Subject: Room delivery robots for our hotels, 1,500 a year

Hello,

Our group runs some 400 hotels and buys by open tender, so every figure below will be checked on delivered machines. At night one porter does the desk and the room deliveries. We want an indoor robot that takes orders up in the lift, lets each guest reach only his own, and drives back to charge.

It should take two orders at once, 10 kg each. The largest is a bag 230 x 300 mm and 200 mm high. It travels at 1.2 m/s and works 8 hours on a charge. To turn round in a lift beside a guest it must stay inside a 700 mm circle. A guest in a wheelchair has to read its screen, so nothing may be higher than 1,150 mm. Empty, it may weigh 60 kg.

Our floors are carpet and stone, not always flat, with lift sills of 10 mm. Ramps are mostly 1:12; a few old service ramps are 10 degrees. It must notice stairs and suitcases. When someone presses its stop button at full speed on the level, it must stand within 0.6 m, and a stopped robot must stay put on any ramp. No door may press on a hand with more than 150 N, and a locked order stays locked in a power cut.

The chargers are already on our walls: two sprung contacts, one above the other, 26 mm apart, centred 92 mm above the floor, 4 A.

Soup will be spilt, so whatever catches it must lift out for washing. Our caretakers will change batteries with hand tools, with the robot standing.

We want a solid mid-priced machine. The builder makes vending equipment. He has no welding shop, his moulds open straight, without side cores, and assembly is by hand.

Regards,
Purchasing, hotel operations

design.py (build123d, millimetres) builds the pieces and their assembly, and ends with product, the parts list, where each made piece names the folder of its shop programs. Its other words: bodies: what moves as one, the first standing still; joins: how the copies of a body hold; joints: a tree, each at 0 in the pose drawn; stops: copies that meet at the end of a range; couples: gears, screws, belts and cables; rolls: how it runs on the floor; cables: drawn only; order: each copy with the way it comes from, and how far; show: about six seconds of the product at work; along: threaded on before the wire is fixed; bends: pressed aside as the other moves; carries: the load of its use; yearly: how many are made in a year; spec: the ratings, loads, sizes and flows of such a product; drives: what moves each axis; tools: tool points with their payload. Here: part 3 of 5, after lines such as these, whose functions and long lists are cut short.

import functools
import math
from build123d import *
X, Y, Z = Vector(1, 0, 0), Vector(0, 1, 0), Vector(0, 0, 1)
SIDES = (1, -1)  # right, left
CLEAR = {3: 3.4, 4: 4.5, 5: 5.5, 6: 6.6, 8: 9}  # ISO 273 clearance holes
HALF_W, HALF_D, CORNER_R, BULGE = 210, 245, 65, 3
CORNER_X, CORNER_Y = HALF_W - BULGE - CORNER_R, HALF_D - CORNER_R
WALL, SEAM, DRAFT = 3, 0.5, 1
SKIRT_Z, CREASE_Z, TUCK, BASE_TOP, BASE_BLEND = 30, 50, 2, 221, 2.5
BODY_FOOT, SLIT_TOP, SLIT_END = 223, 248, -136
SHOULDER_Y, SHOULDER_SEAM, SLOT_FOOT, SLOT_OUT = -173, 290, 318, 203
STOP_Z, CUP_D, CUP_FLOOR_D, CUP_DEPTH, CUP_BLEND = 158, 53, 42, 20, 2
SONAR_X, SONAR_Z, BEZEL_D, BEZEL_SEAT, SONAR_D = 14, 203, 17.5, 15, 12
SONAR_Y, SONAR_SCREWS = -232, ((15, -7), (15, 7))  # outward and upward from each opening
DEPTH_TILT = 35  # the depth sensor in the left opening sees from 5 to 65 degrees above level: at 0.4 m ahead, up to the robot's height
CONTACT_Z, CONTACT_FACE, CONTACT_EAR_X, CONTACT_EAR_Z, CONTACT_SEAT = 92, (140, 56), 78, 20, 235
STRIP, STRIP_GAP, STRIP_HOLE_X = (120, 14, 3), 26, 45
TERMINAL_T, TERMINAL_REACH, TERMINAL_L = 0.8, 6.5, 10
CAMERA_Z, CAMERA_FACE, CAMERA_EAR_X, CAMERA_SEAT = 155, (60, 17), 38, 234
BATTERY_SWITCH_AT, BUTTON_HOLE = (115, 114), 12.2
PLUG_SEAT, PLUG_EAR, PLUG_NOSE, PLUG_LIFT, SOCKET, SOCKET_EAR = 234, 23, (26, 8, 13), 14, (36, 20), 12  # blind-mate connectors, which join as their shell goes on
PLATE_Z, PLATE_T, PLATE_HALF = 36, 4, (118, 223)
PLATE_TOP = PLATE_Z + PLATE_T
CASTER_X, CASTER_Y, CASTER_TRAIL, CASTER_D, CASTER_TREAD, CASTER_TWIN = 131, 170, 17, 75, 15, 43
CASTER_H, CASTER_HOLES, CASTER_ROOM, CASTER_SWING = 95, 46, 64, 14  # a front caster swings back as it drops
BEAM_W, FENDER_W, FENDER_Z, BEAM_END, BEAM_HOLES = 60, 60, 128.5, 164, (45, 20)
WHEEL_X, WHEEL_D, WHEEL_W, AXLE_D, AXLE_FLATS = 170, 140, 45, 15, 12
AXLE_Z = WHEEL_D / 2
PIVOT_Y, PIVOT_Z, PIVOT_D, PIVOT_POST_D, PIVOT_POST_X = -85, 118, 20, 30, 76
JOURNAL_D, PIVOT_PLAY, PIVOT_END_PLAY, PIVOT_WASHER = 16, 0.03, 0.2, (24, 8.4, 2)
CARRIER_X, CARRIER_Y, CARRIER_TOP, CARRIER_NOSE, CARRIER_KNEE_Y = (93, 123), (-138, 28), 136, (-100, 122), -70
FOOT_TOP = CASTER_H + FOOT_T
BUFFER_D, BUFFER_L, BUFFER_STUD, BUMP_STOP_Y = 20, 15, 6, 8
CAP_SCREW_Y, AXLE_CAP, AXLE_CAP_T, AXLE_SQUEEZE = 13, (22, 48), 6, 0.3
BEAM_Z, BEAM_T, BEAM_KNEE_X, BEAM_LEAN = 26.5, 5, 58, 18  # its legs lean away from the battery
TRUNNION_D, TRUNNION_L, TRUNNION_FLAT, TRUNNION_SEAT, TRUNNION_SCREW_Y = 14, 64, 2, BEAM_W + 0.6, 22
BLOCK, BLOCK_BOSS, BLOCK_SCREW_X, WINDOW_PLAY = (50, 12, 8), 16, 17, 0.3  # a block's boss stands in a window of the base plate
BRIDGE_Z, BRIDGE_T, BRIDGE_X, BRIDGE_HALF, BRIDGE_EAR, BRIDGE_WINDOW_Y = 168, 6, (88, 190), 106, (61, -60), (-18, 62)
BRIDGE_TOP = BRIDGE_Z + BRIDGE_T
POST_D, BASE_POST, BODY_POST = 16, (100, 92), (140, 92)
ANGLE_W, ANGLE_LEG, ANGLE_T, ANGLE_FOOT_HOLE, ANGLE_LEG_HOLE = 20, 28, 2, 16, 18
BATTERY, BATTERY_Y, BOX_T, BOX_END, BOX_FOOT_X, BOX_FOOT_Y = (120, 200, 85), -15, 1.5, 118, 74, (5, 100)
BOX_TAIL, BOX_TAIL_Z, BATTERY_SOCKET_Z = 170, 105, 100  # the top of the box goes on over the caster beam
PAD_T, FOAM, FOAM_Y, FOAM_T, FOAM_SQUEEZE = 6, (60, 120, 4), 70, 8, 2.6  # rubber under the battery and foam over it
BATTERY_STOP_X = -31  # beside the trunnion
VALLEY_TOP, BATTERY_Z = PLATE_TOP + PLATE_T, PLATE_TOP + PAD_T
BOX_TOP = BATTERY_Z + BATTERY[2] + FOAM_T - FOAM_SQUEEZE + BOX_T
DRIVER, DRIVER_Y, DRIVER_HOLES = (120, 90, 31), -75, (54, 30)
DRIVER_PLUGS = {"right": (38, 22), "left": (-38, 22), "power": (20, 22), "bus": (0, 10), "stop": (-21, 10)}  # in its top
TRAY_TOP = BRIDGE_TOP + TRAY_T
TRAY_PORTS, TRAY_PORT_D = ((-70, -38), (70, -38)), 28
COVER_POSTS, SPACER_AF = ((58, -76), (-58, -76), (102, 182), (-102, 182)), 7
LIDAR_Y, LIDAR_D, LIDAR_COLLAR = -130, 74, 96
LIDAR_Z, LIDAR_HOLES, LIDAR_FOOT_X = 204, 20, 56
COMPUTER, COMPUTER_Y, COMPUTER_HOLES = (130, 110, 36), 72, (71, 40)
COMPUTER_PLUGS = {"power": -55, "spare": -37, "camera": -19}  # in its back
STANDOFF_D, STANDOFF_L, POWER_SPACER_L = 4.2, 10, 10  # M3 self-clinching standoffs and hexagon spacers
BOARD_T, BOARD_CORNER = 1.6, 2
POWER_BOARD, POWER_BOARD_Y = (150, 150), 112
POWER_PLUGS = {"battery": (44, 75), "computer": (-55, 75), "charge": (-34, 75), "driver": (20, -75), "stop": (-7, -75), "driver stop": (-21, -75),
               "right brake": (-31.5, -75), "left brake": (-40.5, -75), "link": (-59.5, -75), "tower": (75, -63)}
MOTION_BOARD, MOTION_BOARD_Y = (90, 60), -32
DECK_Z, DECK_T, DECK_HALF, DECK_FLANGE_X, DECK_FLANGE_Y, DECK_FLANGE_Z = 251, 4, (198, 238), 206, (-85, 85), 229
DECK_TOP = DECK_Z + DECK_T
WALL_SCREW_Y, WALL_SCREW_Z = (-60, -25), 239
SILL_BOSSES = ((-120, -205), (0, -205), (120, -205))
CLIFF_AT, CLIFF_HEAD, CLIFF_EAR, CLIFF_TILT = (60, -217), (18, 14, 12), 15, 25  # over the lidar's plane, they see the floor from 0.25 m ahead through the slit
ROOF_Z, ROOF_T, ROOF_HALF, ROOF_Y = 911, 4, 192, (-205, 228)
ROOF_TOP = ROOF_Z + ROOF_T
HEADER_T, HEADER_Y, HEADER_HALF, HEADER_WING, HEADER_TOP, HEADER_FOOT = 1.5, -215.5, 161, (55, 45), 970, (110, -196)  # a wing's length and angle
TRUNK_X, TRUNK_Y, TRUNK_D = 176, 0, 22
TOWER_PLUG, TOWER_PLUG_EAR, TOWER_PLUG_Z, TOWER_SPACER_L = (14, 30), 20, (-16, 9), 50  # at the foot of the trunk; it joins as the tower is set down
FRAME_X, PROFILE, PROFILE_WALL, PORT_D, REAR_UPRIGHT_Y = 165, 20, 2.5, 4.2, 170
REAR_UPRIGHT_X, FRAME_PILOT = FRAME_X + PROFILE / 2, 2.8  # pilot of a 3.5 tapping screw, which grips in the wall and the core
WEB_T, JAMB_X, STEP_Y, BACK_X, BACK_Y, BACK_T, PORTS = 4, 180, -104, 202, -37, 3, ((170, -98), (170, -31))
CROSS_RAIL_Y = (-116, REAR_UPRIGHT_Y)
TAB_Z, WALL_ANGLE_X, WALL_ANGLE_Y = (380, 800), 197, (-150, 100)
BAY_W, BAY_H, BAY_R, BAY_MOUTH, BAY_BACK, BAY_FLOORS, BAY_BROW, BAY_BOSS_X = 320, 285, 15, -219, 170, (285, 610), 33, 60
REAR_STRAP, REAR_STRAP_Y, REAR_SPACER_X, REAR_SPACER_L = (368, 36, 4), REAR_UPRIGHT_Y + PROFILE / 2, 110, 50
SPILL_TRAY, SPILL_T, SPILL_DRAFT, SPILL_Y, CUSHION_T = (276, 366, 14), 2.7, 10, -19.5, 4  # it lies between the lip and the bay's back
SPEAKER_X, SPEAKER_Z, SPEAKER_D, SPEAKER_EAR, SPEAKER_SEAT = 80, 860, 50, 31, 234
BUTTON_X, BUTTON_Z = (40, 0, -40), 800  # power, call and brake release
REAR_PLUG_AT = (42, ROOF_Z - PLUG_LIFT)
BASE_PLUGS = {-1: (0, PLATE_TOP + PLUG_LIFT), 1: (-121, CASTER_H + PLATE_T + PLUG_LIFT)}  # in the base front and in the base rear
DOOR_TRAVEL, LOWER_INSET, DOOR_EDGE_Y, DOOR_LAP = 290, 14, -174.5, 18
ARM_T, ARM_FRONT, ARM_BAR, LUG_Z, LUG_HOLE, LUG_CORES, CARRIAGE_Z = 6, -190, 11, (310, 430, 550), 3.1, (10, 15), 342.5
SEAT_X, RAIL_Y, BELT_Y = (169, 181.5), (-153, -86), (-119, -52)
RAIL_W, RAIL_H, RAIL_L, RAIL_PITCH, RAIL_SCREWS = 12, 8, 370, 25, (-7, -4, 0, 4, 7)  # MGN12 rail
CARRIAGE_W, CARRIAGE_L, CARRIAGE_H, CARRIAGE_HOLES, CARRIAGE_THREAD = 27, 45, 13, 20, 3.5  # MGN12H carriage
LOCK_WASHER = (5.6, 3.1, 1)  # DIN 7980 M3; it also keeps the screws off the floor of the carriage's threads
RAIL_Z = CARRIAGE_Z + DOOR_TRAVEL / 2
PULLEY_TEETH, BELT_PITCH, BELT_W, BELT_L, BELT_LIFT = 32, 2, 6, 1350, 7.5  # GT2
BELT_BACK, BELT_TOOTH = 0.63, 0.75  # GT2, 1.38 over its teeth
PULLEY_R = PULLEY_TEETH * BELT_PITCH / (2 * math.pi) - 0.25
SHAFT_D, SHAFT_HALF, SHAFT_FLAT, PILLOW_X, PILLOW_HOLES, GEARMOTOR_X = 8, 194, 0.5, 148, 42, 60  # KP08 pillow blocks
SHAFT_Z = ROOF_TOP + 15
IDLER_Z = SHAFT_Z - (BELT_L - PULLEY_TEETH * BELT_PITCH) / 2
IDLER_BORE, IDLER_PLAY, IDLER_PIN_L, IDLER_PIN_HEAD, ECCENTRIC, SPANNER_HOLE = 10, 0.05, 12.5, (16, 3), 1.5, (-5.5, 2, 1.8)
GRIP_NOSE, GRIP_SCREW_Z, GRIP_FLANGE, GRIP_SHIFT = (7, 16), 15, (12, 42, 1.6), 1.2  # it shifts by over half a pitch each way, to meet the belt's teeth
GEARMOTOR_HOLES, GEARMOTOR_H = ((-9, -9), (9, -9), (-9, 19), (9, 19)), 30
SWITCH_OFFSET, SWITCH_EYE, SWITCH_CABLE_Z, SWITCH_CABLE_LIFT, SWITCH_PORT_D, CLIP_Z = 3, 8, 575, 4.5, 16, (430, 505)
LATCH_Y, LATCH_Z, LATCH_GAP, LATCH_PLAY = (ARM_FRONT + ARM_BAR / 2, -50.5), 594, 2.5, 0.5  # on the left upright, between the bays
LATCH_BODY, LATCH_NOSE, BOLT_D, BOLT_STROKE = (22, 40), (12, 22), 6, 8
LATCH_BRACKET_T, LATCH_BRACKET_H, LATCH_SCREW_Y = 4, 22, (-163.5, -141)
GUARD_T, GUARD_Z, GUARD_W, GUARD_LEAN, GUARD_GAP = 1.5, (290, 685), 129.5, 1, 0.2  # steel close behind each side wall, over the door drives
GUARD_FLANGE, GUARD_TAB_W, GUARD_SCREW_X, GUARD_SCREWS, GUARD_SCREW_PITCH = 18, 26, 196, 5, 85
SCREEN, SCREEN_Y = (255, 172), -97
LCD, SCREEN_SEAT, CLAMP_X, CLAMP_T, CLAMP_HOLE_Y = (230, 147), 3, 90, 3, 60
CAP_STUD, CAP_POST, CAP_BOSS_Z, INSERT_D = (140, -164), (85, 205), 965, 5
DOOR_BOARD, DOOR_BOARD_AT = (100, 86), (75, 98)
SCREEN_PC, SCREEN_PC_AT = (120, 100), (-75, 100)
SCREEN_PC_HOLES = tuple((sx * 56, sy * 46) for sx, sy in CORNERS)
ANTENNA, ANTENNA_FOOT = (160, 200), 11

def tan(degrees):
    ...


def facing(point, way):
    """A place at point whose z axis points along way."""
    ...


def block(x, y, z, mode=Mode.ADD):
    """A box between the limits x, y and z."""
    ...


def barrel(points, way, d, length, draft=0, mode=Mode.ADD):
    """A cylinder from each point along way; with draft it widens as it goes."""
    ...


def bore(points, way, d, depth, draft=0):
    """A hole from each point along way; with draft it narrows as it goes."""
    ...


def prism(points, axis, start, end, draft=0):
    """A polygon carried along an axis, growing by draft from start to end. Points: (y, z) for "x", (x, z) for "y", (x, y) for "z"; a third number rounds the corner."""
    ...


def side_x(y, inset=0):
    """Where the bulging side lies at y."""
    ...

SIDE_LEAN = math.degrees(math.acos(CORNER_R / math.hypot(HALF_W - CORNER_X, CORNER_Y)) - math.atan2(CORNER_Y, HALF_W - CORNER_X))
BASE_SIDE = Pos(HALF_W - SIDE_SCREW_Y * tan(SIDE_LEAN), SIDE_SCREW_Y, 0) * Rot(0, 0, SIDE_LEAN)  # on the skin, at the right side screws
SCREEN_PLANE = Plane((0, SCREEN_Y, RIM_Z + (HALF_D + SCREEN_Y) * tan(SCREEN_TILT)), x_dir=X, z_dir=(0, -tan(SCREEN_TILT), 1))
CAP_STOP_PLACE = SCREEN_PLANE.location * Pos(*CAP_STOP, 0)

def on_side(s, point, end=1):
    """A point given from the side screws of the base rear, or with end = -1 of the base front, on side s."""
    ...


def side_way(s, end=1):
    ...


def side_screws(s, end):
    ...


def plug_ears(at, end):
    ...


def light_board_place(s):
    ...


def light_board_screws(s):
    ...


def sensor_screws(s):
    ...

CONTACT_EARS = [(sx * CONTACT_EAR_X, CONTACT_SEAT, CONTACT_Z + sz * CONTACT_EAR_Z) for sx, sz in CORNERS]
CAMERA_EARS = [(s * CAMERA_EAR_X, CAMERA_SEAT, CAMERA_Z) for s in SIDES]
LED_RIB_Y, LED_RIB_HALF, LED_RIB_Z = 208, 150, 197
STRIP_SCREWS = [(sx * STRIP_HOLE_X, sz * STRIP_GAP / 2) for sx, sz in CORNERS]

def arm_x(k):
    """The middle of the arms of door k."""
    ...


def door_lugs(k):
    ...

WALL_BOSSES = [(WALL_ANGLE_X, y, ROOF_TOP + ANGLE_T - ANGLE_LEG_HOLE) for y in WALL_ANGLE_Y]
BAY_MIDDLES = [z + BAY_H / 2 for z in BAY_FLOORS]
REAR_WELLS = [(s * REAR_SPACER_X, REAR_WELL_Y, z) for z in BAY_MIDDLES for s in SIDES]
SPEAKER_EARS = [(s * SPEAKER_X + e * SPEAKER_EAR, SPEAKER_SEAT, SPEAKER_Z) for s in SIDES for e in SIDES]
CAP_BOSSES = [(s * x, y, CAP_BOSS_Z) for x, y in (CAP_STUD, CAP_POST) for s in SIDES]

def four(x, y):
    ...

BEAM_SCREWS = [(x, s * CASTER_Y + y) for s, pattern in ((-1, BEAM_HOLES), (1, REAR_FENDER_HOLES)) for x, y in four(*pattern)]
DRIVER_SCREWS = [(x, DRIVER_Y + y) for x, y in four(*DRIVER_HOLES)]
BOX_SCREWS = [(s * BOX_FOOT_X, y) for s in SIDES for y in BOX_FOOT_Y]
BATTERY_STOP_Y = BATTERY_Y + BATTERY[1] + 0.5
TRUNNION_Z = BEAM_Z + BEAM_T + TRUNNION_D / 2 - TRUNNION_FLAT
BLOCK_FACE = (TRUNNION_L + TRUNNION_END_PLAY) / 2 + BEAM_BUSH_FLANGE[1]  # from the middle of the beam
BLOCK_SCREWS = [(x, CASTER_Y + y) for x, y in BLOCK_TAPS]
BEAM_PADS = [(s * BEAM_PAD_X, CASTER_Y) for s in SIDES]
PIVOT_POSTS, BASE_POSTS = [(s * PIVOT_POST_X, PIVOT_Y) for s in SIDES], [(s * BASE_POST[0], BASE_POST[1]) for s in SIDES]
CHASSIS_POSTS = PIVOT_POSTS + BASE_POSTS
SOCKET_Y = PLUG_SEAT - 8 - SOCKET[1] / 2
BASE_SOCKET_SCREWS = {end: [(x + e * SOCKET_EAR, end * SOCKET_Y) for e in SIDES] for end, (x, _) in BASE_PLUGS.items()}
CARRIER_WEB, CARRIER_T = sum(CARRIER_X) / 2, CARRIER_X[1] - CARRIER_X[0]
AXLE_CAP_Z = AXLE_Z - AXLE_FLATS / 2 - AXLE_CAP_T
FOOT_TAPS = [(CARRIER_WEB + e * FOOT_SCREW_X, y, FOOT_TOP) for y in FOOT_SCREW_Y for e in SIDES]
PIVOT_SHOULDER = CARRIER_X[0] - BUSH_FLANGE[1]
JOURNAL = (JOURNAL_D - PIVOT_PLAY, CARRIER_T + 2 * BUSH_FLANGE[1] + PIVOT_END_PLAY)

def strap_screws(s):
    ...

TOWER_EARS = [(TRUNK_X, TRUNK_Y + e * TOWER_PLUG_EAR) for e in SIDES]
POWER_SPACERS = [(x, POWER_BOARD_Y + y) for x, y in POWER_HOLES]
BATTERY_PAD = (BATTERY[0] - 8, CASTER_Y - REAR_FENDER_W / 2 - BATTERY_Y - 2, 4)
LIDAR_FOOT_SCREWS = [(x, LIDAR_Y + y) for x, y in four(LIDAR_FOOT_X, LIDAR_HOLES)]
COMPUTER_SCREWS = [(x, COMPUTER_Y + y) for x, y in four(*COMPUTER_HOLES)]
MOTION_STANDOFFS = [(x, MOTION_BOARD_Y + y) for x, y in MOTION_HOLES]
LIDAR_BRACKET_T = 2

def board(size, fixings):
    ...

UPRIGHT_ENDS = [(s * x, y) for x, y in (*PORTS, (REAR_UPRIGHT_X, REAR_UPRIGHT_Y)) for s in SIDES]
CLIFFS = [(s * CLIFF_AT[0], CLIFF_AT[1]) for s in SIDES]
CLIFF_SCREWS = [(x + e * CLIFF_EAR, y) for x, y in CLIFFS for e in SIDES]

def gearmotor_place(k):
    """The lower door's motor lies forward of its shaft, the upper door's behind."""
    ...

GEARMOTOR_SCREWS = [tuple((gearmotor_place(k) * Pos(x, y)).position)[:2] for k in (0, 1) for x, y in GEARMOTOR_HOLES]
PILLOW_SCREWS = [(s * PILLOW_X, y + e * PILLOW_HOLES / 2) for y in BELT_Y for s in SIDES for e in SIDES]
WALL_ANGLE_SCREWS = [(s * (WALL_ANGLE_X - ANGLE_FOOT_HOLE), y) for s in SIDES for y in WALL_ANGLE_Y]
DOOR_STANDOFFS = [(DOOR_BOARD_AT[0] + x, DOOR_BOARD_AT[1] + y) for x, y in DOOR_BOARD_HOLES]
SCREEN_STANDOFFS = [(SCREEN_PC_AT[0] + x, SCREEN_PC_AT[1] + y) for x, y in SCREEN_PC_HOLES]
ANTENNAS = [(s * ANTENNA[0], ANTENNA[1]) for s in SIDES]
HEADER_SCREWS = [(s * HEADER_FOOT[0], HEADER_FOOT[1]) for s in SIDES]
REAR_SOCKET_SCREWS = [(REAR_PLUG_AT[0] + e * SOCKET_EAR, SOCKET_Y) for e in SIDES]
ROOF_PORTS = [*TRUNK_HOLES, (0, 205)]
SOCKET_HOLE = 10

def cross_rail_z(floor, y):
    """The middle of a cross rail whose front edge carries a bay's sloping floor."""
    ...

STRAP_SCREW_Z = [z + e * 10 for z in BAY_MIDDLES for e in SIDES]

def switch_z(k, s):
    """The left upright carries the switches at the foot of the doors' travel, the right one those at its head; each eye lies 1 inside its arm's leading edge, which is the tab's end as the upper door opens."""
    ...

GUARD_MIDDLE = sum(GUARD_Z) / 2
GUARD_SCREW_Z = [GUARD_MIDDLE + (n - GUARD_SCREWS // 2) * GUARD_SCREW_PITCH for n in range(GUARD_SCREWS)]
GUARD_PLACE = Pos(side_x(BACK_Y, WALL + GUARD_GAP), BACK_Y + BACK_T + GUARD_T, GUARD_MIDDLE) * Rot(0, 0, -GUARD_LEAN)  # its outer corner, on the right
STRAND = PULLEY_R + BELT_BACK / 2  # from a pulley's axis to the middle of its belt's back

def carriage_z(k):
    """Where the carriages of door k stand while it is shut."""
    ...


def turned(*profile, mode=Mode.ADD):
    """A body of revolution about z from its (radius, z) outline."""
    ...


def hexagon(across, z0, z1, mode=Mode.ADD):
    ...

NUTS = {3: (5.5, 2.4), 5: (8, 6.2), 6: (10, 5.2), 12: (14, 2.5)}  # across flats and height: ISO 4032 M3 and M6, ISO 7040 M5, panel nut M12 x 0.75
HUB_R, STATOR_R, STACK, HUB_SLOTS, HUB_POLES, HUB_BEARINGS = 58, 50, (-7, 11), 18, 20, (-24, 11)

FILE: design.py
def make_tyre():
    r, w = WHEEL_D / 2, WHEEL_W / 2
    half = [(HUB_R, w), (r - 5, w), (r - 1.5, w - 2), (r, w - 6), (r, 8), (r - 2, 7.5), (r - 2, 5.5), (r, 5)]
    with BuildPart() as part:
        turned(*half, *((q, -z) for q, z in half[::-1]))
    return part.part


def make_battery():
    with BuildPart() as part:
        with BuildSketch(Plane.XZ):
            RectangleRounded(BATTERY[0], BATTERY[2], 4, align=(Align.CENTER, Align.MIN))
        extrude(amount=-BATTERY[1])
        sockets([(POWER_PLUGS["battery"][0], BATTERY[1], BATTERY_SOCKET_Z - BATTERY_Z, 18)], Y)  # XT60
        sockets([(POWER_PLUGS["battery"][0], BATTERY[1], BATTERY_SOCKET_Z - BATTERY_Z - 15, 8)], Y)  # for the switch
    return part.part


def cased(size, fixings):
    """A finned box on a flange, as a driver or a computer is sold."""
    w, d, h = size
    body = fixings[0] - 6
    with BuildPart() as part:
        block((-fixings[0] - 6, fixings[0] + 6), (-d / 2, d / 2), (0, 3))
        block((-body, body), (-d / 2, d / 2), (3, h))
        with Locations((0, 0, h)), GridLocations(9, 0, 2 * int(body / 9) - 1, 1):
            Box(5, d, 10, mode=Mode.SUBTRACT)
        bore([(x, y, 0) for x, y in four(*fixings)], Z, CLEAR[4], 3)
    return part.part


def sockets(spots, way):
    """Keyed sockets that stand 4 out of a face: (x, y, z, width)."""
    for x, y, z, wide in spots:
        with Locations(facing((x, y, z), way) * Pos(0, 0, 2)):
            Box(wide, 9, 4)


def make_wheel_driver():
    with BuildPart() as part:
        add(cased(DRIVER, DRIVER_HOLES))
        block((6 - DRIVER_HOLES[0], DRIVER_HOLES[0] - 6), (4, 28), (3, DRIVER[2]))
        sockets([(x, y, DRIVER[2], 15) for x, y in DRIVER_PLUGS.values()], Z)
    return part.part


def make_navigation_computer():
    with BuildPart() as part:
        add(cased(COMPUTER, COMPUTER_HOLES))
        sockets([(x, COMPUTER[1] / 2, 20, 14) for x in COMPUTER_PLUGS.values()], Y)
        sockets([(COMPUTER_HOLES[0] - 6, y, 20, 14) for y in (-22, 0)], X)
        sockets([(-COMPUTER_HOLES[0] + 6, y, 20, 14) for y in (-22, 0)], -X)
    return part.part


def make_lidar_base():
    top = BASE_TOP + 3 - LIDAR_Z
    with BuildPart() as part:
        turned((0, 0), (LIDAR_D / 2, 0), (LIDAR_D / 2, top - 6), (LIDAR_COLLAR / 2, top - 6), (LIDAR_COLLAR / 2, top - 2), (LIDAR_D / 2 + 2, top), (10.05, top),
               (10.05, top - 6), (12.5, top - 6), (12.5, top - 9), (0, top - 9))
        bore([(x, y, 0) for x, y in four(LIDAR_HOLES, LIDAR_HOLES)], Z, 3, 6)
        block((-LIDAR_D / 2 - 3, -LIDAR_D / 2 + 2), (-5, 5), (2, 9))  # socket
    return part.part


def make_lidar_rotor():
    top, high = BASE_TOP + 3 - LIDAR_Z, SLIT_TOP - 2 - LIDAR_Z
    with BuildPart() as part:
        turned((0, top - 8.9), (12, top - 8.9), (12, top - 6.05), (10, top - 6.05), (10, top + 0.5), (LIDAR_D / 2, top + 0.5), (LIDAR_D / 2 - 1, high - 3), (LIDAR_D / 2 - 4, high), (0, high))
        bore([(s * 9, -LIDAR_D / 2, top + 11) for s in SIDES], Y, 11, 5)  # lenses
    return part.part


def make_stop_button():
    with BuildPart() as part:
        turned((0, -14), (11, -14), (11, 0), (14, 0), (14, 4), (9, 4), (9, 9), (14.5, 9), (14.5, 16), (12, 18.5), (6, 19.5), (0, 19.5))
    return part.part


def make_stop_contact():
    with BuildPart() as part:
        barrel([(0, 0, -WALL)], -Z, 28, 8)
        block((-15, 15), (-13, 13), (-WALL - 8, -WALL - 34))
        bore([(0, 0, -WALL)], -Z, 22, 12)
    return part.part


SENSOR_NOSE = HALF_D + SONAR_Y - 0.5


def front_sensor(s):
    """A small board, whose round nose stands in the bezel on side s."""
    with BuildPart() as part:
        block((-s * (SONAR_X - 2), s * (SONAR_SCREWS[0][0] + 4)), (-11, 11), (-BOARD_T, 0))
        barrel([(0, 0, 0)], Z, SONAR_D, SENSOR_NOSE)
        block((-6, 6), (-3, 3), (-BOARD_T - 6, -BOARD_T))  # socket
        bore([(s * u, v, 0) for u, v in SONAR_SCREWS], -Z, 3.2, BOARD_T)
    return part.part

def make_ultrasonic_module():
    with BuildPart() as part:
        add(front_sensor(1))
        bore([(0, 0, SENSOR_NOSE)], -Z, SONAR_D - 2.5, 0.6)
    return part.part


def make_depth_sensor():
    """Its window leans back, so that it looks forward and up."""
    with BuildPart() as part:
        add(front_sensor(-1))
        with Locations(Pos(0, -3, SENSOR_NOSE) * Rot(-DEPTH_TILT, 0, 0)):
            Box(7, 4, 6, align=(Align.CENTER, Align.MIN, Align.MIN), mode=Mode.SUBTRACT)
    return part.part


def make_depth_camera():
    front = HALF_D - CAMERA_SEAT - 0.5
    with BuildPart() as part:
        with BuildSketch(Plane.XY.offset(-12)):
            SlotOverall(*CAMERA_FACE)
        extrude(amount=12 + front)
        block((-CAMERA_EAR_X - 4, CAMERA_EAR_X + 4), (-5, 5), (-2, 0))
        bore([(s * CAMERA_EAR_X, 0, 0) for s in SIDES], -Z, 3.2, 2)
        bore([(x, 0, front) for x in (-20, 0, 20)], -Z, 8, 1)
    return part.part


def make_cliff_sensor():
    """Its flange lies on z = 0; its head hangs below and looks down toward -y."""
    w, d, h = CLIFF_HEAD
    with BuildPart() as part:
        block((-CLIFF_EAR - 4, CLIFF_EAR + 4), (-d / 2, d / 2), (0, 2))
        add(prism([(-d / 2, 0), (-d / 2, -DECK_T), (-d / 2 + (h - DECK_T) * tan(CLIFF_TILT), -h), (d / 2, -h), (d / 2, 0)], "x", -w / 2, w / 2))
        with Locations(Pos(0, -d / 2, -DECK_T) * Rot(CLIFF_TILT, 0, 0) * Pos(0, 0, -5)):
            Box(8, 1, 4, mode=Mode.SUBTRACT)  # window
        block((-6, 6), (-1, d / 2), (2, 7))  # socket
        bore([(s * CLIFF_EAR, 0, 0) for s in SIDES], Z, 3.2, 2)
    return part.part


def plug_nose(z):
    """The nose of a blind-mate plug, which floats in its body, from z down."""
    w, h, nose = PLUG_NOSE
    with BuildPart() as part:
        block((-w / 2, w / 2), (-h / 2, h / 2), (z - nose, z))
        chamfer(part.faces().sort_by(Axis.Z)[0].edges(), 1.5)
    return part.part


def make_shell_plug():
    """Its flange lies under z = 0, and its nose points to -z."""
    with BuildPart() as part:
        add(plug_nose(-7))
        block((-PLUG_NOSE[0] / 2 - 4, PLUG_NOSE[0] / 2 + 4), (-7, 7), (-7, 5))
        block((-PLUG_EAR - 4, PLUG_EAR + 4), (-5, 5), (-2, 0))
        bore([(s * PLUG_EAR, 0, 0) for s in SIDES], -Z, 3.2, 2)
    return part.part


def make_shell_socket():
    """Hangs under z = 0, open toward +y."""
    (w, d), (nose_w, nose_h, nose), middle = SOCKET, PLUG_NOSE, -PLUG_LIFT
    with BuildPart() as part:
        block((-w / 2, w / 2), (-d / 2, d / 2), (middle - 7, 0))
        block((-nose_w / 2 - 0.1, nose_w / 2 + 0.1), (d / 2 - nose, d / 2), (middle - nose_h / 2 - 0.1, middle + nose_h / 2 + 0.1), Mode.SUBTRACT)
        bore([(s * SOCKET_EAR, 0, 0) for s in SIDES], -Z, 3, 6)
    return part.part


TOWER_SOCKET_Z, TOWER_SOCKET_FOOT = BRIDGE_TOP + TOWER_SPACER_L, 6


def tower_connector(z, hole):
    """A body between the limits z, with two ears that lie on z = 0."""
    d, w = (size / 2 for size in TOWER_PLUG)
    with BuildPart() as part:
        block((-w, w), (-d, d), z)
        block((-TOWER_PLUG_EAR - 4.5, TOWER_PLUG_EAR + 4.5), (-d, d), (0, 2))
        bore([(s * TOWER_PLUG_EAR, 0, 0) for s in SIDES], Z, hole, 2)
    return part.part


def make_tower_plug():
    with BuildPart() as part:
        add(tower_connector(TOWER_PLUG_Z, CLEAR[3]))
        add(plug_nose(TOWER_PLUG_Z[0]))
    return part.part


def make_tower_socket():
    (w, h, nose), top = PLUG_NOSE, DECK_TOP + TOWER_PLUG_Z[0] - 1 - TOWER_SOCKET_Z
    with BuildPart() as part:
        add(tower_connector((-TOWER_SOCKET_FOOT, top), CLEAR[4]))
        block((-w / 2 - 0.1, w / 2 + 0.1), (-h / 2 - 0.1, h / 2 + 0.1), (top - nose, top), Mode.SUBTRACT)
    return part.part


def make_speaker():
    with BuildPart() as part:
        turned((0, -12), (14, -12), (14, -4), (SPEAKER_D / 2, -2), (SPEAKER_D / 2, 7), (SPEAKER_D / 2 - 3, 7), (8, 2), (0, 4))
        block((-SPEAKER_EAR - 4, SPEAKER_EAR + 4), (-5, 5), (-2, 0))
        bore([(s * SPEAKER_EAR, 0, 0) for s in SIDES], -Z, 3.2, 2)
    return part.part


def make_push_button():
    with BuildPart() as part:
        turned((0, -18), (5, -18), (5, -12), (6, -12), (6, 0), (7, 0), (6.5, 1), (4.5, 1), (4.5, 0.6), (0, 0.6))
    return part.part


def make_button_nut():
    with BuildPart() as part:
        hexagon(14, -WALL - 2.5, -WALL)
        bore([(0, 0, 0)], -Z, 12, 10)
    return part.part


def make_led_strip():
    with BuildPart() as part:
        block((-LED_RIB_HALF + 5, LED_RIB_HALF - 5), (-5, 5), (0, 0.8))
        with Locations((0, 0, 1.5)), GridLocations(25, 0, 12, 1):
            Box(5, 5, 1.4)
    return part.part


def make_display():
    back = -SCREEN_SEAT - WALL
    with BuildPart() as part:
        with BuildSketch():
            RectangleRounded(*SCREEN, 6)
        extrude(amount=-2)
        block((-108.5, 108.5), (-68, 68), (-0.15, 0), Mode.SUBTRACT)  # the lit area
        block((-LCD[0] / 2, LCD[0] / 2), (-LCD[1] / 2, LCD[1] / 2), (back, -2))
        block((-60, 60), (-30, 50), (back - 7, back))
        bore([(x, y, back) for x, y in four(CLAMP_X, CLAMP_HOLE_Y)], Z, 3, 4)
    return part.part


def make_screen_computer():
    with BuildPart() as part:
        add(board(SCREEN_PC, SCREEN_PC_HOLES))
        block((-22, 22), (-22, 22), (BOARD_T, 16))
        with Locations((0, 0, 16)), GridLocations(6, 0, 7, 1):
            Box(3, 44, 18, mode=Mode.SUBTRACT)
        for e in SIDES:
            block((-46, 46), (e * 40, e * 50), (BOARD_T, 10))  # rows of sockets
        block((48, 60), (-30, 30), (BOARD_T, 14))
    return part.part


def make_antenna():
    with BuildPart() as part:
        turned((0, -ANTENNA_FOOT), (3, -ANTENNA_FOOT), (3, 0), (5.5, 0), (5.5, 10), (4, 14), (3.5, 46), (2, 48), (0, 48))
    return part.part


def grommet(hole):
    r = hole / 2
    with BuildPart() as part:
        turned((r - 2, 1.5), (r + 1, 1.5), (r + 2, 0), (r, 0), (r, -5), (r - 0.7, -6), (r - 2, -6))  # its rear lip is left off
    return part.part


def make_cable_clip():
    with BuildPart() as part:
        block((-4, 4), (-6, 6), (0, SWITCH_CABLE_LIFT + 3))
        bore([(0, -6, SWITCH_CABLE_LIFT)], Y, 3.2, 12)
        block((-1.2, 1.2), (-6, 6), (SWITCH_CABLE_LIFT, SWITCH_CABLE_LIFT + 3), Mode.SUBTRACT)
    return part.part


def make_stud_socket():
    with BuildPart() as part:
        turned((3.8, 2), (7, 2), (7, 0), (SOCKET_HOLE / 2, 0), (SOCKET_HOLE / 2, -5), (3, -5), (3, 1))
    return part.part


def make_cap_stud():
    """Screws into the cap; its bulb snaps through a rubber socket. z = 0 is the top deck."""
    top = CAP_BOSS_Z - ROOF_TOP
    with BuildPart() as part:
        turned((0, -11), (2, -11), (3.5, -7), (3, -5), (3, 2), (5, 2), (5, 4), (3.5, 5), (3.5, top), (2, top), (2, top + 6), (0, top + 6))
    return part.part


def make_door_rail():
    """Lies along y, with its underside on z = 0."""
    spots = [(0, n * RAIL_PITCH, RAIL_H) for n in range(-7, 8)]
    with BuildPart() as part:
        block((-RAIL_W / 2, RAIL_W / 2), (-RAIL_L / 2, RAIL_L / 2), (0, RAIL_H))
        for s in SIDES:
            block((s * (RAIL_W / 2 - 1), s * RAIL_W), (-RAIL_L, RAIL_L), (4.5, 6.5), Mode.SUBTRACT)
        bore(spots, -Z, 3.5, RAIL_H)
        bore(spots, -Z, 6, 4.5)
    return part.part


def make_door_carriage():
    with BuildPart() as part:
        block((-CARRIAGE_W / 2, CARRIAGE_W / 2), (-CARRIAGE_L / 2, CARRIAGE_L / 2), (3, CARRIAGE_H))
        block((-RAIL_W / 2 - 0.04, RAIL_W / 2 + 0.04), (-CARRIAGE_L, CARRIAGE_L), (0, RAIL_H + 0.04), Mode.SUBTRACT)
        for s in SIDES:
            block((s * (RAIL_W / 2 - 0.9), s * (RAIL_W / 2 + 1)), (-CARRIAGE_L / 2, CARRIAGE_L / 2), (4.54, 6.46))  # its balls
        bore([(x, y, CARRIAGE_H) for x, y in four(CARRIAGE_HOLES / 2, CARRIAGE_HOLES / 2)], -Z, 3, CARRIAGE_THREAD)
    return part.part


def make_door_buffer():
    r = RAIL_SCREWS[-1] * RAIL_PITCH - (DOOR_TRAVEL + CARRIAGE_L) / 2
    with BuildPart() as part:
        turned((1.6, 0), (r, 0), (r, 4), (r - 0.5, 4.5), (3.1, 4.5), (3.1, 2.5), (1.6, 2.5))
    return part.part


def toothed(middle):
    """The flanged, toothed rim of a GT2 pulley about z = middle."""
    r, a, b = PULLEY_R, BELT_W / 2 + 0.4, BELT_W / 2 + 1.5
    half = [(r, a), (r + 2.5, a + 0.3), (r + 2.5, b), (0, b)]
    turned(*((q, middle - z) for q, z in half[::-1]), *((q, middle + z) for q, z in half))
    with PolarLocations(r, PULLEY_TEETH):
        with Locations((0, 0, middle)):
            Box(1.5, 1.1, 2 * a - 0.2, mode=Mode.SUBTRACT)


PULLEY_SCREW, PILLOW_SCREW, OUTPUT_SCREW, COLLAR_R = -8.5, -10, 17.5, 7.5


def make_door_pulley():
    with BuildPart() as part:
        toothed(0)
        barrel([(0, 0, -4)], -Z, 2 * COLLAR_R, 8.5)
        bore([(0, 0, -15)], Z, SHAFT_D + 0.02, 30)
        bore([(0, COLLAR_R, PULLEY_SCREW)], -Y, 3, COLLAR_R)
    return part.part


def make_idler():
    with BuildPart() as part:
        toothed(BELT_LIFT)
        barrel([(0, 0, 0.3)], Z, 14, IDLER_PIN_L - 0.5)
        bore([(0, 0, 0)], Z, IDLER_BORE, IDLER_PIN_L)
    return part.part


def make_door_belt():
    span = SHAFT_Z - IDLER_Z
    with BuildPart() as part:
        with BuildSketch():
            SlotCenterToCenter(span, 2 * (PULLEY_R + BELT_BACK), rotation=90)
            SlotCenterToCenter(span, 2 * PULLEY_R, rotation=90, mode=Mode.SUBTRACT)  # only its back; the teeth inside it are left off
        extrude(amount=BELT_W / 2, both=True)
    return part.part


def make_pillow_block():
    """Its bore lies along z, and its foot at y = -15."""
    low = ROOF_TOP - SHAFT_Z
    with BuildPart() as part:
        with BuildSketch():
            Circle(13.5)
            with Locations((0, low)):
                Rectangle(55, 5, align=(Align.CENTER, Align.MIN))
                Rectangle(27, -low, align=(Align.CENTER, Align.MIN))
        extrude(amount=6.5, both=True)
        turned((0, -7), (6.04, -7), (6.04, -3.55), (8.04, -3.55), (8.04, 3.55), (6.04, 3.55), (6.04, 7), (0, 7), mode=Mode.SUBTRACT)
        bore([(e * PILLOW_HOLES / 2, low, 0) for e in SIDES], Y, 5, 5)
    return part.part


def make_pillow_ring():
    r = SHAFT_D / 2 + 0.01
    with BuildPart() as part:
        turned((r, PILLOW_SCREW - 3), (COLLAR_R, PILLOW_SCREW - 3), (COLLAR_R, -7), (6, -7), (6, -3.5), (8, -3.5), (8, 3.5), (6, 3.5), (6, 6), (r, 6))
        bore([(0, COLLAR_R, PILLOW_SCREW)], -Y, 3, COLLAR_R)
    return part.part


def make_gearmotor_case():
    low = ROOF_TOP - SHAFT_Z
    with BuildPart() as part:
        block((-13, 13), (-15, 25), (low, low + GEARMOTOR_H))
        fillet(part.edges().filter_by(Axis.X), 3)
        barrel([(0, 25, 0)], Y, 28, 45)
        barrel([(0, 70, 0)], Y, 25, 10)  # encoder
        block((-6, 6), (72, 79), (10, 17))  # socket
        bore([(-13, 0, 0)], X, 12.08, 26)
        bore([(x, y, low) for x, y in GEARMOTOR_HOLES], Z, CLEAR[3], GEARMOTOR_H)
    return part.part


def make_gearmotor_output():
    with BuildPart() as part:
        barrel([(-14.5, 0, 0)], X, 12, 30)
        barrel([(-13.1, 0, 0)], -X, 22, 6)  # the clutch's discs and spring
        barrel([(-19.1, 0, 0)], -X, 15, 4)  # its nut
        barrel([(13.1, 0, 0)], X, 2 * COLLAR_R, 8.5)
        bore([(-25, 0, 0)], X, SHAFT_D + 0.02, 50)
        bore([(OUTPUT_SCREW, 0, COLLAR_R)], -Z, 3, COLLAR_R)
    return part.part


def make_travel_switch():
    with BuildPart() as part:
        block((-4, 4), (-12, 12), (0, 10.5))
        bore([(0, 0, 0)], Z, 3.2, 10.5)
        bore([(0, 0, 6)], Z, 6, 4.5)
        bore([(0, SWITCH_EYE, 10.5)], -Z, 6, 0.2)  # its eye
    return part.part


PLUNGER, PLUNGER_Z = (12, 10), -30


def make_latch_case():
    """Its threaded nose ends at z = 0."""
    (d, length), (nose_d, nose) = LATCH_BODY, LATCH_NOSE
    with BuildPart() as part:
        turned((0, -nose - length), (d / 2, -nose - length), (d / 2, -nose), (nose_d / 2, -nose), (nose_d / 2, 0), (0, 0))
        bore([(0, 0, 0)], -Z, BOLT_D + 0.1, -PLUNGER_Z)
        bore([(0, 0, PLUNGER_Z)], -Z, PLUNGER[0] + 0.1, PLUNGER[1] + BOLT_STROKE)
    return part.part


def make_latch_bolt():
    """Drawn shot. Its bevel faces +y, the way from which the door's arm comes as it shuts."""
    r = BOLT_D / 2
    with BuildPart() as part:
        barrel([(0, 0, PLUNGER_Z)], -Z, *PLUNGER)
        barrel([(0, 0, PLUNGER_Z)], Z, BOLT_D, BOLT_STROKE - PLUNGER_Z)
        add(prism([(1 - r, BOLT_STROKE), (r + 1, BOLT_STROKE - 7), (r + 1, BOLT_STROKE)], "x", -r, r), mode=Mode.SUBTRACT)
    return part.part


BRUSH_Y, BRUSH_Z = -167, (SLOT_FOOT + 1, CARRIAGE_Z + DOOR_TRAVEL - CARRIAGE_L / 2 - 3)


def make_brush_strip():
    half = (BRUSH_Z[1] - BRUSH_Z[0]) / 2
    with BuildPart() as part:
        block((-2.5, 0), (-2.5, 2.5), (-half, half))
        block((-15, -2.5), (-0.5, 0.5), (-half, half))
    return part.part


# ---------------------------------------------------------------- Where each copy stands

HERE = [Location()]
DOORS = [(k, s) for k in (0, 1) for s in SIDES]  # lower right, lower left, upper right, upper left
COVER_SPACER_L = BASE_TOP - WALL - TRAY_TOP
CAP_SPACER_L = CAP_BOSS_Z - ROOF_TOP


def about(s):
    """Turns a right-hand place into the left-hand one."""
    return Rot(0, 0, 0 if s > 0 else 180)


def sideways(point, s):
    """A place whose z axis points out to side s, and whose y axis points up."""
    return Pos(point) * about(s) * facing((0, 0, 0), X)


def level(points, z, way=Z):
    return [facing((x, y, z), way) for x, y in points]


def behind(points, by, way):
    """Heads of screws that lie by along way from the given faces."""
    return [facing(Vector(p) + way * by, way) for p in points]


def on_seat(k, s, y, z, out=0):
    return sideways((s * (SEAT_X[k] + out), y, z), s)


def turned_over(z):
    """The two places of a flat piece that lies between the limits z: as drawn on the right, and upside down on the left."""
    return [Location(), Pos(0, 0, sum(z)) * Rot(0, 180, 0)]


def latch_place(k, x):
    """On the axis of the latch of door k, x to the left of the middle; its y axis points the way that the door opens."""
    return sideways((-x, LATCH_Y[k], LATCH_Z), -1) * Rot(0, 0, 180 * k)


def on_floor(z, y=SPILL_Y):
    return Pos(0, BAY_MOUTH, z) * Rot(DRAFT, 0, 0) * Pos(0, y - BAY_MOUTH, 0)


CASTERS = four(CASTER_X, CASTER_Y)
CASTER_SCREWS = [(x + u, y + v) for x, y in CASTERS for u, v in four(CASTER_HOLES / 2, CASTER_HOLES / 2)]
HUBS = [sideways((s * WHEEL_X, 0, AXLE_Z), s) for s in SIDES]
LATCHES = [latch_place(k, arm_x(k) - ARM_T / 2 - LATCH_GAP) for k in (0, 1)]
LATCH_SHEETS = ((FRAME_X - LATCH_BRACKET_T, FRAME_X), (SEAT_X[1] - WEB_T, SEAT_X[1]))  # what each latch's two nuts clamp
PIVOT_END = PIVOT_SHOULDER + JOURNAL[1]
REAR_STRAPS = [BASE_SIDE, Pos(on_side(-1, (0, 0, 0))) * Rot(0, 0, -SIDE_LEAN)]
CONTACT_PLACE = facing((0, CONTACT_SEAT, CONTACT_Z), Y)
CONTACT_TOP = HALF_D - CONTACT_SEAT - 1
STRIP_NUT_Z = CONTACT_TOP - 2.5 - NUTS[3][1]
STOP_PLACE = facing((0, CUP_DEPTH - HALF_D, STOP_Z), -Y)
LIDAR_PLACE = Pos(0, LIDAR_Y, LIDAR_Z)
SCREEN_BACK = SCREEN_PLANE.location * Pos(0, 0, -SCREEN_SEAT - WALL)
POWER_Z, MOTION_Z, ROOF_BOARD_Z = BOX_TOP + POWER_SPACER_L, BRIDGE_TOP + STANDOFF_L, ROOF_Z + STANDOFF_L
CROSS_RAILS = [(y, cross_rail_z(z, y)) for y in CROSS_RAIL_Y for z in BAY_FLOORS]
ARM_HOLES = [on_seat(k, s, RAIL_Y[k] + u, carriage_z(k) + v, CARRIAGE_H + ARM_T) for k, s in DOORS for u, v in four(CARRIAGE_HOLES / 2, CARRIAGE_HOLES / 2)]
BUTTONS = [facing((x, HALF_D, z), Y) for x, z in (*((x, BUTTON_Z) for x in BUTTON_X), BATTERY_SWITCH_AT)]
LED_LEAN = 0.6  # the draft of the rib that carries the strip

PLACES = {
    "Caster beam": [Pos(0, CASTER_Y)],
    "Beam trunnion": [Pos(0, CASTER_Y, TRUNNION_Z) * Rot(0, 0, 90)],
    "Trunnion screw": level([(0, CASTER_Y + e * TRUNNION_SCREW_Y) for e in SIDES], BEAM_Z, -Z),
    "Trunnion block": [Pos(0, CASTER_Y + e * BLOCK_FACE, TRUNNION_Z) * about(e) for e in SIDES],
    "Beam bush": [facing((0, CASTER_Y + e * BLOCK_FACE, TRUNNION_Z), -e * Y) for e in SIDES],
    "Block screw": level(BLOCK_SCREWS, PLATE_Z - BLOCK[2], -Z),
    "Beam pad": level(BEAM_PADS, PLATE_TOP, -Z),
    "Rear fender": [Pos(0, CASTER_Y)],
    "Front fender": [Pos(0, -CASTER_Y) * about(-1)],
    "Caster plate": level(CASTERS, 0),
    "Caster fork": level(CASTERS, 0),
    "Caster wheels": [facing((x, y - CASTER_TRAIL, CASTER_D / 2), X) for x, y in CASTERS],
    "Caster screw": level(CASTER_SCREWS[:8], FOOT_TOP) + level(CASTER_SCREWS[8:], CASTER_H + BEAM_T),
    "Caster nut": level(CASTER_SCREWS, CASTER_H - 5, -Z),
    "Beam screw": level(BEAM_SCREWS, PLATE_Z, -Z),
    "Pivot post": level(PIVOT_POSTS, PLATE_TOP),
    "Pivot shaft": [facing((-PIVOT_SHOULDER, PIVOT_Y, PIVOT_Z), X)],
    "Pivot set screw": [facing((x, y - (PIVOT_D - PIVOT_PLAY) / 2 - 6, PIVOT_Z), -Y) for x, y in PIVOT_POSTS],
    "Pivot bush": [facing((s * x, PIVOT_Y, PIVOT_Z), s * way) for s in SIDES for x, way in zip(CARRIER_X, (-X, X))],
    "Pivot washer": [facing((s * PIVOT_END, PIVOT_Y, PIVOT_Z), s * X) for s in SIDES],
    "Pivot screw": [facing((s * (PIVOT_END + PIVOT_WASHER[2]), PIVOT_Y, PIVOT_Z), s * X) for s in SIDES],
    "Drop buffer": level(CASTERS[:2], FENDER_Z, -Z),
    "Bump stop": level([(s * CARRIER_WEB, BUMP_STOP_Y) for s in SIDES], BRIDGE_Z, -Z),
    "Wheel carrier": [Location(), Pos(-2 * CARRIER_WEB, 0)],
    "Caster foot": turned_over((CASTER_H, FOOT_TOP)),
    "Foot screw": level([(s * x, y) for s in SIDES for x, y, _ in FOOT_TAPS], CASTER_H, -Z),
    "Axle cap": level([(s * CARRIER_WEB, 0) for s in SIDES], AXLE_CAP_Z + AXLE_CAP_T, -Z),
    "Axle screw": level(four(CARRIER_WEB, CAP_SCREW_Y), AXLE_CAP_Z, -Z),
    "Hub axle": HUBS,
    "Hub stator": HUBS,
    "Hub rotor": HUBS,
    "Hub cover": HUBS,
    "Hub brake": HUBS,
    "Brake disc": HUBS,
    "Tyre": HUBS,
    "Hub bearing inner ring": [hub * Pos(0, 0, z) for hub in HUBS for z in HUB_BEARINGS],
    "Hub bearing outer ring": [hub * Pos(0, 0, z) for hub in HUBS for z in HUB_BEARINGS],
    "Base post": level(BASE_POSTS, PLATE_TOP),
    "Base post screw": level(CHASSIS_POSTS, PLATE_Z, -Z) + level(CHASSIS_POSTS, TRAY_TOP),
    "Bridge": turned_over((BRIDGE_Z, BRIDGE_TOP)),
    "Body post": level(four(*BODY_POST), BRIDGE_TOP),
    "Body post screw": level(four(*BODY_POST), BRIDGE_Z, -Z) + level(four(*BODY_POST), DECK_TOP),
    "Right strap": [about(s) * REAR_STRAPS[0] for s in SIDES],
    "Left strap": [about(s) * REAR_STRAPS[1] for s in SIDES],
    "Side strap screw": [Pos(p) for s in SIDES for p in strap_screws(s)],
    "Base socket": [Pos(x, end * SOCKET_Y, z - PLUG_LIFT) * about(end) * Rot(0, 180, 0) for end, (x, z) in BASE_PLUGS.items()],
    "Base socket screw": [p for end, (_, z) in BASE_PLUGS.items() for p in level(BASE_SOCKET_SCREWS[end], z - PLUG_LIFT - PLATE_T, -Z)],
    "Base plug": [facing((x, end * PLUG_SEAT, z), end * Y) for end, (x, z) in BASE_PLUGS.items()],
    "Base plug screw": [p for end, at in BASE_PLUGS.items() for p in behind(plug_ears(at, end), 2, -end * Y)],
    "Tower socket": [Pos(TRUNK_X, TRUNK_Y, TOWER_SOCKET_Z) * Rot(0, 0, 90)],
    "Tower socket screw": level(TOWER_EARS, TOWER_SOCKET_Z + 2),
    "Tower plug": [Pos(TRUNK_X, TRUNK_Y, DECK_TOP) * Rot(0, 0, 90)],
    "Tower plug screw": level(TOWER_EARS, DECK_TOP + 2),
    "Wheel driver": [Pos(0, DRIVER_Y, PLATE_TOP)],
    "Driver screw": level(DRIVER_SCREWS, PLATE_TOP + 3),
    "Battery pad": [Pos(0, BATTERY_Y + BATTERY_PAD[1] / 2, PLATE_TOP)],
    "Battery foam": [Pos(0, FOAM_Y, BATTERY_Z + BATTERY[2])],
    "Battery": [Pos(0, BATTERY_Y, BATTERY_Z)],
    "Box screw": level(BOX_SCREWS, PLATE_TOP + BOX_T),
    "Power spacer": level(POWER_SPACERS, BOX_TOP),
    "Spacer screw": level(POWER_SPACERS, BOX_TOP - BOX_T, -Z),
    "Standoff": level(MOTION_STANDOFFS, BRIDGE_TOP) + level(DOOR_STANDOFFS + SCREEN_STANDOFFS, ROOF_Z),
    "Board screw": level(POWER_SPACERS, POWER_Z + BOARD_T) + level(MOTION_STANDOFFS, MOTION_Z + BOARD_T) + level(DOOR_STANDOFFS + SCREEN_STANDOFFS, ROOF_BOARD_Z + BOARD_T),
    "Power board": [Pos(0, POWER_BOARD_Y, POWER_Z)],
    "Motion board": [Pos(0, MOTION_BOARD_Y, MOTION_Z)],
    "Navigation computer": [Pos(0, COMPUTER_Y, TRAY_TOP)],
    "Computer screw": level(COMPUTER_SCREWS, TRAY_TOP + 3),
    "Lidar base": [LIDAR_PLACE],
    "Lidar rotor": [LIDAR_PLACE],
    "Lidar screw": level([(x, LIDAR_Y + y) for x, y in four(LIDAR_HOLES, LIDAR_HOLES)], LIDAR_Z - LIDAR_BRACKET_T, -Z),
    "Lidar bracket screw": level(LIDAR_FOOT_SCREWS, TRAY_TOP + LIDAR_BRACKET_T),
    "Cover spacer": level(COVER_POSTS, TRAY_TOP),
    "Cover screw": level(COVER_POSTS, BASE_TOP),
    "Shell angle": [*(Pos(s * x, y, z + ANGLE_LEG_HOLE) * Rot(0, 0, s * 90) * Rot(0, 180, 0) for s in SIDES for x, y, z in WALL_BOSSES), Pos(BATTERY_STOP_X, BATTERY_STOP_Y, VALLEY_TOP)],
    "Wall boss screw": [p for s in SIDES for p in behind([(s * x, y, z) for x, y, z in WALL_BOSSES], ANGLE_T, -s * X)],
    "Angle foot screw": [*level(WALL_ANGLE_SCREWS, ROOF_TOP + ANGLE_T), Pos(BATTERY_STOP_X, BATTERY_STOP_Y + ANGLE_FOOT_HOLE, VALLEY_TOP + ANGLE_T)],
    "Light board": [light_board_place(s) for s in SIDES],
    "Light board screw": [p for s in SIDES for p in behind(light_board_screws(s), BOARD_T, Y)],
    "Sensor bezel": [facing((s * SONAR_X, -HALF_D, SONAR_Z), -Y) for s in SIDES],
    "Ultrasonic module": [facing((SONAR_X, SONAR_Y, SONAR_Z), -Y)],
    "Depth sensor": [facing((-SONAR_X, SONAR_Y, SONAR_Z), -Y)],
    "Ultrasonic screw": behind(sensor_screws(1), BOARD_T, Y),
    "Depth sensor screw": behind(sensor_screws(-1), BOARD_T, Y),
    "Stop button": [STOP_PLACE, CAP_STOP_PLACE],
    "Stop contact": [STOP_PLACE, CAP_STOP_PLACE],
    "Rear LED strip": [facing((0, LED_RIB_Y, BASE_TOP - WALL + 0.5), Y) * Rot(-LED_LEAN, 0, 0) * Pos(0, 13, 0)],
    "Contact block": [CONTACT_PLACE],
    "Contact block screw": behind(CONTACT_EARS, 2.5, -Y),
    "Charging strip": [CONTACT_PLACE * Pos(0, e * STRIP_GAP / 2, CONTACT_TOP) for e in SIDES],
    "Strip screw": [CONTACT_PLACE * Pos(x, y, CONTACT_TOP + STRIP[2]) for x, y in STRIP_SCREWS],
    "Strip nut": [*(CONTACT_PLACE * Pos(x, y, STRIP_NUT_Z) for x, y in STRIP_SCREWS),
                  *(CONTACT_PLACE * Pos(x, y, STRIP_NUT_Z - NUTS[3][1] - TERMINAL_T * (x < 0)) for x, y in STRIP_SCREWS)],

    "Ring terminal": [CONTACT_PLACE * facing((x, y, STRIP_NUT_Z), -Z) for x, y in STRIP_SCREWS if x < 0],
    "Depth camera": [facing((0, CAMERA_SEAT, CAMERA_Z), Y)],
    "Camera screw": behind(CAMERA_EARS, 2, -Y),
    "Base side screw": [facing(p, side_way(s)) for s in SIDES for p in side_screws(s, 1)],
    "Front side screw": [facing(p, side_way(s, -1)) for s in SIDES for p in side_screws(s, -1)],
    "Battery switch": BUTTONS[3:],
    "Cliff sensor": level(CLIFFS, DECK_TOP),
    "Cliff sensor screw": level(CLIFF_SCREWS, DECK_TOP + 2),
    "Sill screw": level(SILL_BOSSES, DECK_Z, -Z),
    "Rear upright": level([(s * REAR_UPRIGHT_X, REAR_UPRIGHT_Y) for s in SIDES], 0),
    "Upright screw": level(UPRIGHT_ENDS, DECK_Z, -Z) + level(UPRIGHT_ENDS, ROOF_TOP),
    "Cross rail": [facing((-FRAME_X, y, z), X) for y, z in CROSS_RAILS],
    "Front cross rail screw": [on_seat(0, s, y, z) for y, z in CROSS_RAILS[:2] for s in SIDES],
    "Rear cross rail screw": [sideways((s * (FRAME_X + PROFILE), y, z), s) for y, z in CROSS_RAILS[2:] for s in SIDES],
    "Rear strap": [facing((0, REAR_STRAP_Y, z), Y) for z in BAY_MIDDLES],
    "Rear strap screw": behind([(s * REAR_UPRIGHT_X, REAR_STRAP_Y, z) for z in STRAP_SCREW_Z for s in SIDES], REAR_STRAP[2], Y),
    "Grommet": level(ROOF_PORTS, ROOF_TOP),
    "Tray grommet": level(TRAY_PORTS, TRAY_TOP),
    "Switch grommet": [on_seat(k, s, BELT_Y[k] + SWITCH_OFFSET, SWITCH_CABLE_Z) for k, s in DOORS],
    "Cable clip": [on_seat(k, -1, BELT_Y[k] + SWITCH_OFFSET, z) for k in (0, 1) for z in CLIP_Z],
    "Door rail": [on_seat(k, s, RAIL_Y[k], RAIL_Z) for k, s in DOORS],
    "Door carriage": [on_seat(k, s, RAIL_Y[k], carriage_z(k)) for k, s in DOORS],
    "Rail screw": [on_seat(k, s, RAIL_Y[k], RAIL_Z + n * RAIL_PITCH, RAIL_H - 4.5) for k, s in DOORS for n in RAIL_SCREWS[1:-1]],
    "Door buffer": [on_seat(k, s, RAIL_Y[k], RAIL_Z + n * RAIL_PITCH, RAIL_H) for k, s in DOORS for n in (RAIL_SCREWS[0], RAIL_SCREWS[-1])],
    "Buffer screw": [on_seat(k, s, RAIL_Y[k], RAIL_Z + n * RAIL_PITCH, RAIL_H + 2.5) for k, s in DOORS for n in (RAIL_SCREWS[0], RAIL_SCREWS[-1])],
    "Travel switch": [on_seat(k, s, BELT_Y[k] + SWITCH_OFFSET, switch_z(k, s)) * about(s) for k, s in DOORS],
    "Switch screw": [on_seat(k, s, BELT_Y[k] + SWITCH_OFFSET, switch_z(k, s), 6) for k, s in DOORS],
    "Latch case": LATCHES,
    "Latch bolt": LATCHES,
    "Latch nut": [latch_place(k, x) for k, (inside, outside) in enumerate(LATCH_SHEETS) for x in (inside - NUTS[12][1], outside)],
    "Latch bracket": [facing((-FRAME_X, LATCH_Y[0], LATCH_Z), X)],
    "Latch screw": [facing((LATCH_BRACKET_T - FRAME_X, y, LATCH_Z), X) for y in LATCH_SCREW_Y],
    "Drive guard": [Pos(0, 0, GUARD_MIDDLE) * turn * Pos(0, 0, -GUARD_MIDDLE) * GUARD_PLACE for turn in turned_over((0, 0))],
    "Guard screw": behind([(s * GUARD_SCREW_X, BACK_Y + BACK_T, z) for s in SIDES for z in GUARD_SCREW_Z], GUARD_T, Y),
    "Idler": [on_seat(k, s, BELT_Y[k], IDLER_Z) for k, s in DOORS],
    "Idler pin": [facing((s * SEAT_X[k], BELT_Y[k], IDLER_Z), s * X) for k, s in DOORS],
    "Idler screw": [on_seat(k, s, BELT_Y[k] + ECCENTRIC, IDLER_Z, IDLER_PIN_L + IDLER_PIN_HEAD[1]) for k, s in DOORS],
    "Door belt": [on_seat(k, s, BELT_Y[k], (SHAFT_Z + IDLER_Z) / 2, BELT_LIFT) for k, s in DOORS],
    "Door pulley": [on_seat(k, s, BELT_Y[k], SHAFT_Z, BELT_LIFT) for k, s in DOORS],
    "Pillow block": [sideways((s * PILLOW_X, BELT_Y[k], SHAFT_Z), s) for k, s in DOORS],
    "Pillow ring": [sideways((s * PILLOW_X, BELT_Y[k], SHAFT_Z), s) for k, s in DOORS],
    "Pillow screw": level(PILLOW_SCREWS, ROOF_TOP + 5),
    "Gearmotor case": [gearmotor_place(k) for k in (0, 1)],
    "Gearmotor output": [gearmotor_place(k) for k in (0, 1)],
    "Gearmotor screw": level(GEARMOTOR_SCREWS, ROOF_TOP + GEARMOTOR_H),
    "Cross shaft": [Pos(0, BELT_Y[k], SHAFT_Z) * about(2 * k - 1) for k in (0, 1)],
    "Set screw": [Pos(x, BELT_Y[k], SHAFT_Z + COLLAR_R) for k in (0, 1) for x in (
        (2 * k - 1) * (GEARMOTOR_X + OUTPUT_SCREW), *(s * x for s in SIDES for x in (PILLOW_X + PILLOW_SCREW, SEAT_X[k] + BELT_LIFT + PULLEY_SCREW)))],
    "Lower arm": [Location(), Pos(-2 * arm_x(0), 0)],
    "Upper arm": [Location(), Pos(-2 * arm_x(1), 0)],
    "Lug screw": behind(door_lugs(0) + door_lugs(1), ARM_BAR, Y),
    "Lock washer": ARM_HOLES,
    "Carriage screw": [place * Pos(0, 0, LOCK_WASHER[2]) for place in ARM_HOLES],
    "Belt grip": [facing((s * (arm_x(k) + ARM_T / 2), BELT_Y[k] - STRAND, carriage_z(k)), s * X) for k, s in DOORS],
    "Grip screw": [on_seat(k, s, BELT_Y[k] - STRAND, carriage_z(k) + e * GRIP_SCREW_Z, CARRIAGE_H + ARM_T + GRIP_FLANGE[2]) for k, s in DOORS for e in SIDES],
    "Door board": [Pos(*DOOR_BOARD_AT, ROOF_BOARD_Z)],
    "Screen computer": [Pos(*SCREEN_PC_AT, ROOF_BOARD_Z)],
    "Antenna": level(ANTENNAS, ROOF_TOP),
    "Antenna nut": level(ANTENNAS, ROOF_Z, -Z),
    "Stud socket": level([(s * CAP_STUD[0], CAP_STUD[1]) for s in SIDES], ROOF_TOP),
    "Header screw": level(HEADER_SCREWS, ROOF_TOP + HEADER_T),
    "Rear socket": [Pos(REAR_PLUG_AT[0], SOCKET_Y, ROOF_Z)],
    "Rear socket screw": level(REAR_SOCKET_SCREWS, ROOF_TOP),
    "Bay liner": [Pos(0, 0, z) for z in BAY_FLOORS],
    "Lower lip": [on_floor(BAY_FLOORS[0], BAY_MOUTH + SEAM)],
    "Upper lip": [on_floor(BAY_FLOORS[1], BAY_MOUTH + SEAM)],
    "Liner screw": behind([(s * BAY_BOSS_X, REAR_STRAP_Y, z) for z in BAY_MIDDLES for s in SIDES], REAR_STRAP[2], Y),
    "Spill tray": [on_floor(z) for z in BAY_FLOORS],
    "Bay cushion": [on_floor(z) * Pos(0, 0, SPILL_T) for z in BAY_FLOORS],
    "Brush strip": [Pos(s * side_x(BRUSH_Y, WALL), BRUSH_Y, sum(BRUSH_Z) / 2) * Rot(0, 0, s * math.degrees(2 * BULGE * BRUSH_Y / CORNER_Y**2)) * about(s) for s in SIDES],
    "Wall screw": [facing((s * side_x(y), y, WALL_SCREW_Z), s * X) for s in SIDES for y in WALL_SCREW_Y],
    "Tab screw": [facing((s * (FRAME_X + PROFILE + WALL), REAR_UPRIGHT_Y, z), s * X) for s in SIDES for z in TAB_Z],
    "Screen tape": [SCREEN_PLANE.location * Pos(0, 0, -SCREEN_SEAT)],
    "Display": [SCREEN_PLANE.location],
    "Screen clamp": [SCREEN_BACK * Pos(s * CLAMP_X, 0, -CLAMP_T) for s in SIDES],
    "Clamp screw": [SCREEN_BACK * facing((x, y, -CLAMP_T), -Z) for x, y in four(CLAMP_X, CLAMP_HOLE_Y)],
    "Cap insert": [facing(p, -Z) for p in CAP_BOSSES],
    "Cap stud": level([(s * CAP_STUD[0], CAP_STUD[1]) for s in SIDES], ROOF_TOP),
    "Long spacer": [facing(p, -Z) for p in CAP_BOSSES[2:]] + behind(REAR_WELLS, -REAR_SPACER_L, Y) + level(TOWER_EARS, BRIDGE_TOP),
    "Cap screw": level([(s * CAP_POST[0], CAP_POST[1]) for s in SIDES], ROOF_Z, -Z),
    "Speaker": [facing((s * SPEAKER_X, SPEAKER_SEAT, SPEAKER_Z), Y) for s in SIDES],
    "Speaker screw": behind(SPEAKER_EARS, 2, -Y),
    "Power button": BUTTONS[:1],
    "Call button": BUTTONS[1:2],
